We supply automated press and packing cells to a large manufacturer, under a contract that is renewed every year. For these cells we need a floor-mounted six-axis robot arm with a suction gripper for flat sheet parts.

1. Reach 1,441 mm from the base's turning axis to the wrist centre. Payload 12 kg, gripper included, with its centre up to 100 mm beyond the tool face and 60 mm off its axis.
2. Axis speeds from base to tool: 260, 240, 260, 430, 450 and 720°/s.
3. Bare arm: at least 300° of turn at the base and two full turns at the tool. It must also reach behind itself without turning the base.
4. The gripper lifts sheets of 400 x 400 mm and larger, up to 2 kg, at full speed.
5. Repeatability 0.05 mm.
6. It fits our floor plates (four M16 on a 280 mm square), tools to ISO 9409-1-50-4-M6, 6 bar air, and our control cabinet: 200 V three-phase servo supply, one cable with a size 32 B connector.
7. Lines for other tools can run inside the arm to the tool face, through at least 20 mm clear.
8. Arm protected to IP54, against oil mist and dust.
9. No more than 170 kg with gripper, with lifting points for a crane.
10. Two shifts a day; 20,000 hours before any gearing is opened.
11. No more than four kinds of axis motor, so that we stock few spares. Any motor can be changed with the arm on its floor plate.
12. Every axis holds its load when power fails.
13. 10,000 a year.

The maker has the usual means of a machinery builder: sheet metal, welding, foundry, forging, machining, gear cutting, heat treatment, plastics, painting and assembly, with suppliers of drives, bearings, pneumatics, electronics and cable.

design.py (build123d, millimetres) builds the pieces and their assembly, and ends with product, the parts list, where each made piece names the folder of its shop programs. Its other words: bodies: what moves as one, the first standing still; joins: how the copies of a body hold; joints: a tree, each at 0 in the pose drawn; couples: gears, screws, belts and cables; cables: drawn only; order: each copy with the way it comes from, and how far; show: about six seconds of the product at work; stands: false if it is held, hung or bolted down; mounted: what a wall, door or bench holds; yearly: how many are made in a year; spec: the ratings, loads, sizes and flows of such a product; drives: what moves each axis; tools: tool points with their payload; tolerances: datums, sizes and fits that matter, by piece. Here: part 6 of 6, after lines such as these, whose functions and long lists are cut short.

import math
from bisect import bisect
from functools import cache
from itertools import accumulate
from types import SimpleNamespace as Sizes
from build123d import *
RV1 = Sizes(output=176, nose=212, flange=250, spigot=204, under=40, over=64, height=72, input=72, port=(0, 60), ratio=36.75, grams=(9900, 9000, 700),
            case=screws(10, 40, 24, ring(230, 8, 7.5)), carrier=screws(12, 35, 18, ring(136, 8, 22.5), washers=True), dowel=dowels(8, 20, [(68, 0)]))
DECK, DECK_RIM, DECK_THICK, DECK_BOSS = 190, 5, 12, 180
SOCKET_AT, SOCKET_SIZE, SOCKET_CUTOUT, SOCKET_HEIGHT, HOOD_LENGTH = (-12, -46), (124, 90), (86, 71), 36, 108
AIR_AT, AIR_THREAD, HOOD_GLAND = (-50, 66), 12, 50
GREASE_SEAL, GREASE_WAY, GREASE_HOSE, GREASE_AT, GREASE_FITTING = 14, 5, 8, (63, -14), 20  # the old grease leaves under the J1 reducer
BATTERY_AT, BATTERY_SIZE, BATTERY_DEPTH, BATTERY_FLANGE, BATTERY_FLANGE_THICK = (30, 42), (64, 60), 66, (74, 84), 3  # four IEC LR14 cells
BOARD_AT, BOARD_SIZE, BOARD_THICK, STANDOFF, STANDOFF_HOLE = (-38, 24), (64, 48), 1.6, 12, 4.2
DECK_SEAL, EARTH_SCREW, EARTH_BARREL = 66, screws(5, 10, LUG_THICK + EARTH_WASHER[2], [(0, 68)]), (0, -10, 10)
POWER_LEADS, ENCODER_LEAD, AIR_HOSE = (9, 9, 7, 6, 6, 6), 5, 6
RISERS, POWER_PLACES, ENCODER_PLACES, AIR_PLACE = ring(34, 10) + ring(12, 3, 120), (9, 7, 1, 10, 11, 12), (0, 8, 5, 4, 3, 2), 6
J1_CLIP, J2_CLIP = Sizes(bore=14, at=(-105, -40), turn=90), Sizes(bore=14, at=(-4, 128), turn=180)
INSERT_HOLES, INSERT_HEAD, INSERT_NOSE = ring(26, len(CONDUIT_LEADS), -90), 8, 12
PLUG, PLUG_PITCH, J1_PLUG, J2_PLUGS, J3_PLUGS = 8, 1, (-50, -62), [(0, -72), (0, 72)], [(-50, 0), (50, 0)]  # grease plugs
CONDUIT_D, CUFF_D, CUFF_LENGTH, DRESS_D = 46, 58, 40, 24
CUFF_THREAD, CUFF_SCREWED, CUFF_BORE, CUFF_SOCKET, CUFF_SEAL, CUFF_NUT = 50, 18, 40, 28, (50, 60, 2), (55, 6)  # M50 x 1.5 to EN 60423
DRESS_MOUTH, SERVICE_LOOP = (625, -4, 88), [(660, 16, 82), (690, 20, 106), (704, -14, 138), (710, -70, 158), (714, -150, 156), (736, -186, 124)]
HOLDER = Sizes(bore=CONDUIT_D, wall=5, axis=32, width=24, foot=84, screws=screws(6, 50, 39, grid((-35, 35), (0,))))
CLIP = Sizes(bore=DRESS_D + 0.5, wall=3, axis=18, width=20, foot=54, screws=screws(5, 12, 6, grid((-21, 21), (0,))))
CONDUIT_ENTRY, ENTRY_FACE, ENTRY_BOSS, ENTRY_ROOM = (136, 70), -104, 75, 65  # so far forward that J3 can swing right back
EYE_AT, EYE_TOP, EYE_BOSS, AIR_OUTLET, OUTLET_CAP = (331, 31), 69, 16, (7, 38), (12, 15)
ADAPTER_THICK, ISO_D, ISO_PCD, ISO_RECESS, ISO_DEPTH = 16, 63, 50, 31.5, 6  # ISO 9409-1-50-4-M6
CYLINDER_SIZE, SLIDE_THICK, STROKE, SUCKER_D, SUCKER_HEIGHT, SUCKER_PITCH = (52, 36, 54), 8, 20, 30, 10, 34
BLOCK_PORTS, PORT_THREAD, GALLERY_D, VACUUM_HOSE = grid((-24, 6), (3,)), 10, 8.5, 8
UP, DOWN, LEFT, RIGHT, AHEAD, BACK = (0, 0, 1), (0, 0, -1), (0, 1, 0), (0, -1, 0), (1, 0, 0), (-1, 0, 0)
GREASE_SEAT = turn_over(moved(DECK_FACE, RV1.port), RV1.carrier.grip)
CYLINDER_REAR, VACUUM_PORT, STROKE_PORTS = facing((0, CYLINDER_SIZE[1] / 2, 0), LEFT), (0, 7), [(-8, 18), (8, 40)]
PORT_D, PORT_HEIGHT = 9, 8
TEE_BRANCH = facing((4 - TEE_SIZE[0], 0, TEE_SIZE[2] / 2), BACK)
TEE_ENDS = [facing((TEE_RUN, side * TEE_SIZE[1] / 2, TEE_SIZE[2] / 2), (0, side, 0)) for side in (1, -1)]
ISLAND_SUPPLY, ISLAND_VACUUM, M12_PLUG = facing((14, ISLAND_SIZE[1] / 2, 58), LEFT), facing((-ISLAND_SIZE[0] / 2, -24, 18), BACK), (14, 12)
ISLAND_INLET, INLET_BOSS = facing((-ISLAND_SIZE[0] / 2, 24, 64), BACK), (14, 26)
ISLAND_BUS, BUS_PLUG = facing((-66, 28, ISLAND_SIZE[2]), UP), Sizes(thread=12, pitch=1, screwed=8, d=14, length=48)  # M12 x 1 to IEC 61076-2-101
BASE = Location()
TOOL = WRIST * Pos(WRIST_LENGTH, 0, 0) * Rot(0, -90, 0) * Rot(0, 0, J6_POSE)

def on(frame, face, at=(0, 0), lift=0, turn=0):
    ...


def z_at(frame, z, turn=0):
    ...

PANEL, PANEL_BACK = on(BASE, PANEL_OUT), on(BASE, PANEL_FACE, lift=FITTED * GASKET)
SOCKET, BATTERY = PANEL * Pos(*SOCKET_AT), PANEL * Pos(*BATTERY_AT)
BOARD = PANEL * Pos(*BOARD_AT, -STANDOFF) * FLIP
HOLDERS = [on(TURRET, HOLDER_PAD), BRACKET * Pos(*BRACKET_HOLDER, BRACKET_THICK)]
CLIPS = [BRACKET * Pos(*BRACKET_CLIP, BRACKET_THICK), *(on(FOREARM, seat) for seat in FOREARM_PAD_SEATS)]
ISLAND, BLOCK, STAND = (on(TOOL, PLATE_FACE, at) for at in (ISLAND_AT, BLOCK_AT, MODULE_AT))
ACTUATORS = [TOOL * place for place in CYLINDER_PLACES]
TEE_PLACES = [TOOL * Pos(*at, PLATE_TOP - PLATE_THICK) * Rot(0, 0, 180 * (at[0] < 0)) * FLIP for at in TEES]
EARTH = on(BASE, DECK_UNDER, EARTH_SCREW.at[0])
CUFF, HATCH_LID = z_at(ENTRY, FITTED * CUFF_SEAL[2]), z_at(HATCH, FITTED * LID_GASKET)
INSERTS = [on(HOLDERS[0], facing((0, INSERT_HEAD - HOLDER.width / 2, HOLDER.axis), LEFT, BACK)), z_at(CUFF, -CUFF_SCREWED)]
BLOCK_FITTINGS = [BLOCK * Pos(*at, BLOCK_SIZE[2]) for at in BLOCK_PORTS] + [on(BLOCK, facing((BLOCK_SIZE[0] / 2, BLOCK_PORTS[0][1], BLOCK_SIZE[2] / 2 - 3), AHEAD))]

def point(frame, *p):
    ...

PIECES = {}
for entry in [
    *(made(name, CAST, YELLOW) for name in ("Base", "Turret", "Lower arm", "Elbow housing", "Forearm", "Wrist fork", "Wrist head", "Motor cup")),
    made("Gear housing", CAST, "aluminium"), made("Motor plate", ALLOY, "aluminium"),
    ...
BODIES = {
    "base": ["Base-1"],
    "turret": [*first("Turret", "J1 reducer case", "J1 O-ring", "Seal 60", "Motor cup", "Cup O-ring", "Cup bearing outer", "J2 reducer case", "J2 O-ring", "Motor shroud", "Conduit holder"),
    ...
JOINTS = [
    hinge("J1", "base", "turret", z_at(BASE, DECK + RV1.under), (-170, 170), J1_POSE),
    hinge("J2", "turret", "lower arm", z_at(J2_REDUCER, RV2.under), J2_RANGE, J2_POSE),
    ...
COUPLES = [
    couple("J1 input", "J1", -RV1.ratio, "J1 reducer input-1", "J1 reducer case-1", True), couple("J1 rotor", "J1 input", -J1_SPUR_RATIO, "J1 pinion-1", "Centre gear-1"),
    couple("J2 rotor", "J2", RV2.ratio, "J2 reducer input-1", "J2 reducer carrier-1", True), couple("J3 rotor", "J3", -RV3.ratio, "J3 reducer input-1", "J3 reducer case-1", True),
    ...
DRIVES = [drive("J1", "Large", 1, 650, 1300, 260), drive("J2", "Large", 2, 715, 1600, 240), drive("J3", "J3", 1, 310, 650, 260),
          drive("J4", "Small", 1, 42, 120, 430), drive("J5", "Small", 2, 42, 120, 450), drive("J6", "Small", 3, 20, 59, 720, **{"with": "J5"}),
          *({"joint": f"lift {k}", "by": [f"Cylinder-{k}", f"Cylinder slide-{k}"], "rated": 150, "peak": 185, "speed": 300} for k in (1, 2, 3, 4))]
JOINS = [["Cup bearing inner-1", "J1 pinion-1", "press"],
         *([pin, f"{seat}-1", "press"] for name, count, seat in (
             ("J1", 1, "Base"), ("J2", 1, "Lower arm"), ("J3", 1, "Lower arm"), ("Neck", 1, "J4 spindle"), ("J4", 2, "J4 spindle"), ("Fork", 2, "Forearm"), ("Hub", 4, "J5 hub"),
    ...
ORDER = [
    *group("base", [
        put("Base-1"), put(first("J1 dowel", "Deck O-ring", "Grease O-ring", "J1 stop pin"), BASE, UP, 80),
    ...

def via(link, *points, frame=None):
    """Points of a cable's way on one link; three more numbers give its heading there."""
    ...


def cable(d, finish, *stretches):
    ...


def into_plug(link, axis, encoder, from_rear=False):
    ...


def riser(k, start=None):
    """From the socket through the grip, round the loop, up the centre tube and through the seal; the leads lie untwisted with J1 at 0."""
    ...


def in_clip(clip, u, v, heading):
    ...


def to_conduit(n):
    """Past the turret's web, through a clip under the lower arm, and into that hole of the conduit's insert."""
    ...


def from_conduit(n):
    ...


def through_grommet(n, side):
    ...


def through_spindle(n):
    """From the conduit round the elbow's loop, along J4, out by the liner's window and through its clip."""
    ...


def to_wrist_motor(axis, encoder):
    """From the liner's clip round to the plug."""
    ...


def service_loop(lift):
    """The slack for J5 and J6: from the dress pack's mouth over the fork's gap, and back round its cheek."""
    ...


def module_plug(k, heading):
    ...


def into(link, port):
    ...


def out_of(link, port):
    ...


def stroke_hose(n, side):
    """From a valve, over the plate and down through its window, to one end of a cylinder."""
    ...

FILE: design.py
# The controller stands in its own cabinet and is left out. Through the robot cable and the 32 B socket it supplies:
#   200 V three-phase from its six servo amplifiers: J1, J2 11 A rated and 30 A peak (4 x 2.5 mm2); J3 5 A and 15 A (4 x 1.5 mm2); J4 to J6 2 A and 6 A (4 x 0.75 mm2)
#   24 V 4 A from its brake output: each spring-applied brake on a pair in its motor's power lead
#   5 V 2 A and a serial line from its encoder inputs: one lead to each absolute encoder
#   Each amplifier limits its motor's current, and trips on the motor's thermal protector, read through the encoder.
#   The stop button on its door and pendant opens the amplifiers' contactor and the brake output, so all six brakes fall in.
#   Protective earth: one core to the earth screw in the base, and one in each power lead to its motor's frame and the link that carries it.
# 6 V from the fused battery box, 1 mA, keeps the encoders' turn counts through the battery board and a pair in each encoder lead.
#   The cells last ten months with the controller off, and are changed yearly with it on.
# 24 V 4 A and the fieldbus reach the gripper's bus module through the dress pack; the module switches the valves.
# Air, 6 bar, comes through the dress pack to the valve island: two hoses to each cylinder, and from its ejector by block, tees and hollow rods to the eight cups.
# A spare air line runs from the base to a self-closing coupling on the forearm.
# Grease goes into J1 by the turret's plugs, down through the reducer, and out by a hose to the capped outlet on the connector plate.
#   J2 and J3 are filled by a plug in the motor wall, through the reducer, and out by the plug under the hub's cap.
#   J4, J5 and J6 are filled by the plug beside the gear unit, through spur pocket and pinion bearings, and out by a plug of the hypoid chamber.
# Leads run unbroken through the conduit and the dress pack, but are drawn only up to their mouths
BLACK, RED, GREEN, HOSE, PALE, LILAC = "black rubber", "#c0281e plastic", "#2fb84a plastic", "#3f7fd0 plastic", "#e6d9c8 plastic", "#b9a8d8 plastic"
ARM_HOLDER, ARM_CLIP = (via("lower arm", *((0, end * size.width / 2, size.axis, *LEFT) for end in (-1, 1)), frame=frame) for size, frame in ((HOLDER, HOLDERS[1]), (CLIP, CLIPS[0])))
HARNESS = [
    cable(POWER_LEADS[0], BLACK, riser(POWER_PLACES[0]), via("turret", (-38, -16, 345, -3, -2, 0)), in_clip(J1_CLIP, 0, 2.5, LEFT), via("turret", (-168, -26, 362), (-171, 8, 425)), into_plug("turret", 1, False)),
    cable(ENCODER_LEAD, BLACK, riser(ENCODER_PLACES[0]), via("turret", (-40, -14, 336, -2, -1, 0)), in_clip(J1_CLIP, 0, -4.5, LEFT), via("turret", (-178, -20, 358), (-184, 24, 425), (-182, 68, 470)), into_plug("turret", 1, True)),
    cable(POWER_LEADS[1], BLACK, riser(POWER_PLACES[1]), via("turret", (-14, 52, 350, -1, 3, 0)), in_clip(J2_CLIP, -2.5, 0, RIGHT), via("turret", (-24, 190, 355), (-24, 232, 440)), into_plug("turret", 2, False, True)),
    cable(ENCODER_LEAD, BLACK, riser(ENCODER_PLACES[1]), via("turret", (-23, 52, 344, -1, 3, 0)), in_clip(J2_CLIP, 4.5, 0, RIGHT), via("turret", (-30, 200, 345), (-14, 236, 400)), into_plug("turret", 2, True, True)),
    *(cable(POWER_LEADS[axis - 1], BLACK, riser(POWER_PLACES[axis - 1]), to_conduit(axis + 2)) for axis in (3, 4, 5, 6)),
    *(cable(ENCODER_LEAD, BLACK, riser(ENCODER_PLACES[axis - 1]), to_conduit(7 - axis)) for axis in (3, 4, 5, 6)),
    cable(AIR_HOSE, HOSE, riser(AIR_PLACE, via("base", (*AIR_AT, -12, *DOWN), frame=PANEL) + via("base", (214, -44, 134, *DOWN), (204, -2, 96, -1, 1, -2))), to_conduit(0)),
    cable(POWER_LEADS[2], BLACK, from_conduit(5), via("elbow", (104, -36, 24), (72, -24, -40), (34, 8, -72)), through_grommet(0, 1), into_plug("elbow", 3, False)),
    cable(ENCODER_LEAD, BLACK, from_conduit(4), via("elbow", (112, -36, 20), (78, -16, -36), (28, 12, -66)), through_grommet(0, -1), into_plug("elbow", 3, True)),
    cable(POWER_LEADS[3], BLACK, from_conduit(6), via("elbow", (118, -8, 46)), through_grommet(1, 1), into_plug("elbow", 4, False)),
    cable(ENCODER_LEAD, BLACK, from_conduit(3), via("elbow", (128, -8, 52)), through_grommet(1, -1), into_plug("elbow", 4, True)),
    *(cable(POWER_LEADS[axis - 1], BLACK, through_spindle(axis - 7), to_wrist_motor(axis, False)) for axis in (5, 6)),
    *(cable(ENCODER_LEAD, BLACK, through_spindle(7 - axis), to_wrist_motor(axis, True)) for axis in (5, 6)),
    cable(AIR_HOSE, HOSE, through_spindle(0), via("forearm", (538, -26, -46, 0, -3, -1), (516, -48, -52, *BACK), (420, -4, -52), (362, 40, -22), (336, 38, 20), (*EYE_AT, EYE_TOP - PLUG, *UP))),
    *(cable(1.5, finish, via("base", (0, -pin, -BATTERY_DEPTH, *DOWN), frame=BATTERY), via("base", (180, 0, 135 - pin)), via("base", (-20, pin, BOARD_THICK + 8, *DOWN), frame=BOARD))
      for finish, pin in ((RED, 1), (BLACK, -1))),
    cable(4, BLACK, via("base", (18, 0, BOARD_THICK + 8, *UP), frame=BOARD), via("base", (200, -26, 105)), via("base", (9, 24, -20, *UP), frame=SOCKET)),
    cable(4, "#9bc53d plastic", via("base", (-36, 0, -20, *DOWN), frame=SOCKET), via("base", (176, -66, 62), (20, -58, 110)), via("base", (*EARTH_BARREL, *DOWN), frame=EARTH)),
    cable(GREASE_HOSE, PALE, out_of("base", on(BASE, GREASE_SEAT, lift=GREASE_FITTING)), via("base", (64, 62, 92, *AHEAD)), via("base", (*GREASE_AT, -12, *UP), frame=PANEL)),
]
CABLES = [
    cable(36, BLACK, via("base", (0, 0, SOCKET_HEIGHT + HOOD_LENGTH + 30, *UP), frame=SOCKET), via("base", (515, -60, 34), (585, -170, 18))),
    *HARNESS,
    cable(CONDUIT_D, BLACK, out_of("turret", z_at(INSERTS[0], INSERT_NOSE)),
          via("turret", (46, -310, 328, 7, -6, 3)), via("lower arm", (66, -333, 66, -1, 1, 5)), ARM_HOLDER, via("lower arm", (12, -268, 488), (70, -358, 594)),
          via("elbow", (98, -330, 4), (CONDUIT_ENTRY[0], ENTRY_FACE - 50, CONDUIT_ENTRY[1], *LEFT)), into("elbow", z_at(CUFF, CUFF_LENGTH - CUFF_SOCKET))),
    cable(DRESS_D, BLACK, via("base", (-90, 380, 12), (-125, 220, 60), (-163, 110, 244)), via("lower arm", (-48, -171, 2), (12, -176, 190)), ARM_CLIP, via("lower arm", (74, -213, 478), (96, -264, 606)),
          via("elbow", (158, -222, 35), (196, -150, 100), (242, -106, 123), (294, -60, 118), (350, -14, 96)), *(via("forearm", (0, 0, CLIP.axis, *RIGHT), frame=frame) for frame in CLIPS[1:]), via("forearm", DRESS_MOUTH)),
    *(cable(d, finish, service_loop(lift), end)
      for d, finish, lift, end in ((8, GREEN, 0, module_plug(0, DOWN)), (6, BLACK, -8, module_plug(1, DOWN)),
                                   (AIR_HOSE, PALE, 8, via("tool", (-150, -106, 40), (-120, -64, -16), (-20, -56, -8)) + into("tool", on(ISLAND, ISLAND_INLET, lift=INLET_BOSS[1]))))),
    cable(9, GREEN, module_plug(3, UP), via("tool", (-40, -122, 96), (33, -115, 87), (130, -95, 102), (210, -80, 142), (247, -70, 192), (220, -66, 218), (166, -70, 200), (112, -84, 156)), into("tool", on(ISLAND, ISLAND_BUS, lift=BUS_PLUG.length))),
    cable(5, BLACK, module_plug(2, UP), via("tool", (-60, -112, 116), (25, -104, 88), (110, -70, 60), (160, -48, 18)), into("tool", on(ISLAND, ISLAND_SUPPLY, lift=M12_PLUG[1]))),
    *(stroke_hose(n, side) for n in range(4) for side in (0, 1)),
    cable(VACUUM_HOSE, PALE, out_of("tool", on(ISLAND, ISLAND_VACUUM)), into("tool", z_at(BLOCK_FITTINGS[2], 40))),
    *(cable(VACUUM_HOSE, finish, out_of("tool", z_at(BLOCK_FITTINGS[k], 40)), via("tool", (-66, -142, 96 - 10 * k), (-20 - 8 * k, -116, 30), (24 - 14 * k, -102, -66, *DOWN), (u, -34, -112)),
            into("tool", on(TEE_PLACES[k], TEE_BRANCH))) for k, finish, u in ((0, LILAC, 110), (1, PALE, -20))),
    *(cable(AIR_HOSE, PALE, out_of("tool", on(TEE_PLACES[tee], TEE_ENDS[end])), into("tool", on(place, CYLINDER_REAR, VACUUM_PORT, PORT_HEIGHT))) for place, (tee, end) in zip(ACTUATORS, ((1, 1), (1, 0), (0, 0), (0, 1)))),
]

LIFTS = [f"lift {k}" for k in (1, 2, 3, 4)]
product = {
    "name": "Six-axis handling arm, 12 kg, with suction gripper",
    "yearly": 10000,
    "pieces": PIECES,
    "bodies": BODIES,
    "joins": JOINS,
    "joints": JOINTS,
    "couples": COUPLES,
    "drives": DRIVES,
    "tools": [{"on": "Tool flange-1", "at": point(TOOL), "payload_kg": 12}],
    "cables": CABLES,
    "order": ORDER,
    # The J1 dowel's hole is reamed in the set-up that finishes the reducer's pilot bore.
    "tolerances": {"Base": {"datums": [[0, 45, DECK], [0, RV1.output / 2, DECK + 2]], "features": [{"at": [*RV1.dowel.at[0], DECK - 5], "d": RV1.dowel.d, "size": "H7", "position": 0.03}]}},
    "show": [
        {"move": {"J2": 14, "J3": 4, "J5": -18}, "seconds": 0.9},
        {"move": dict.fromkeys(LIFTS, STROKE), "seconds": 0.3},
        {"move": {"J2": -16, "J3": -8, "J5": 24, **dict.fromkeys(LIFTS, 0)}, "seconds": 1},
        {"move": {"J1": -175, "J2": 0, "J3": -45, "J5": 0, "J6": -90}, "seconds": 1.5},
        {"move": {"J4": 90, "J5": -39, "J6": -180}, "seconds": 1},
        {"move": dict.fromkeys(("J1", "J2", "J3", "J4", "J5", "J6"), 0), "seconds": 1.6},
    ],
    "stands": False,
    "mounted": ["Base-1"],  # on the site's four M16 anchors, which are not drawn
    "spec": {"grams": 145000 + 6000,  # the arm's 145 kg, and an estimate for the gripper
             "volts": 200, "watts": 1000, "ip": 54, "mates": [["Tool adapter-1", f"PCD {ISO_PCD}"]],
             # The vacuum block is the only made piece that carries air, at 0.8 bar below the room's; the rest runs in hoses and bought units.
             "flows": [{"of": "air", "bar": 0.8, "in": point(branch, 0, 0, 30), "out": point(BLOCK_FITTINGS[2], 0, 0, 30), "bore": 4} for branch in BLOCK_FITTINGS[:2]]},
}
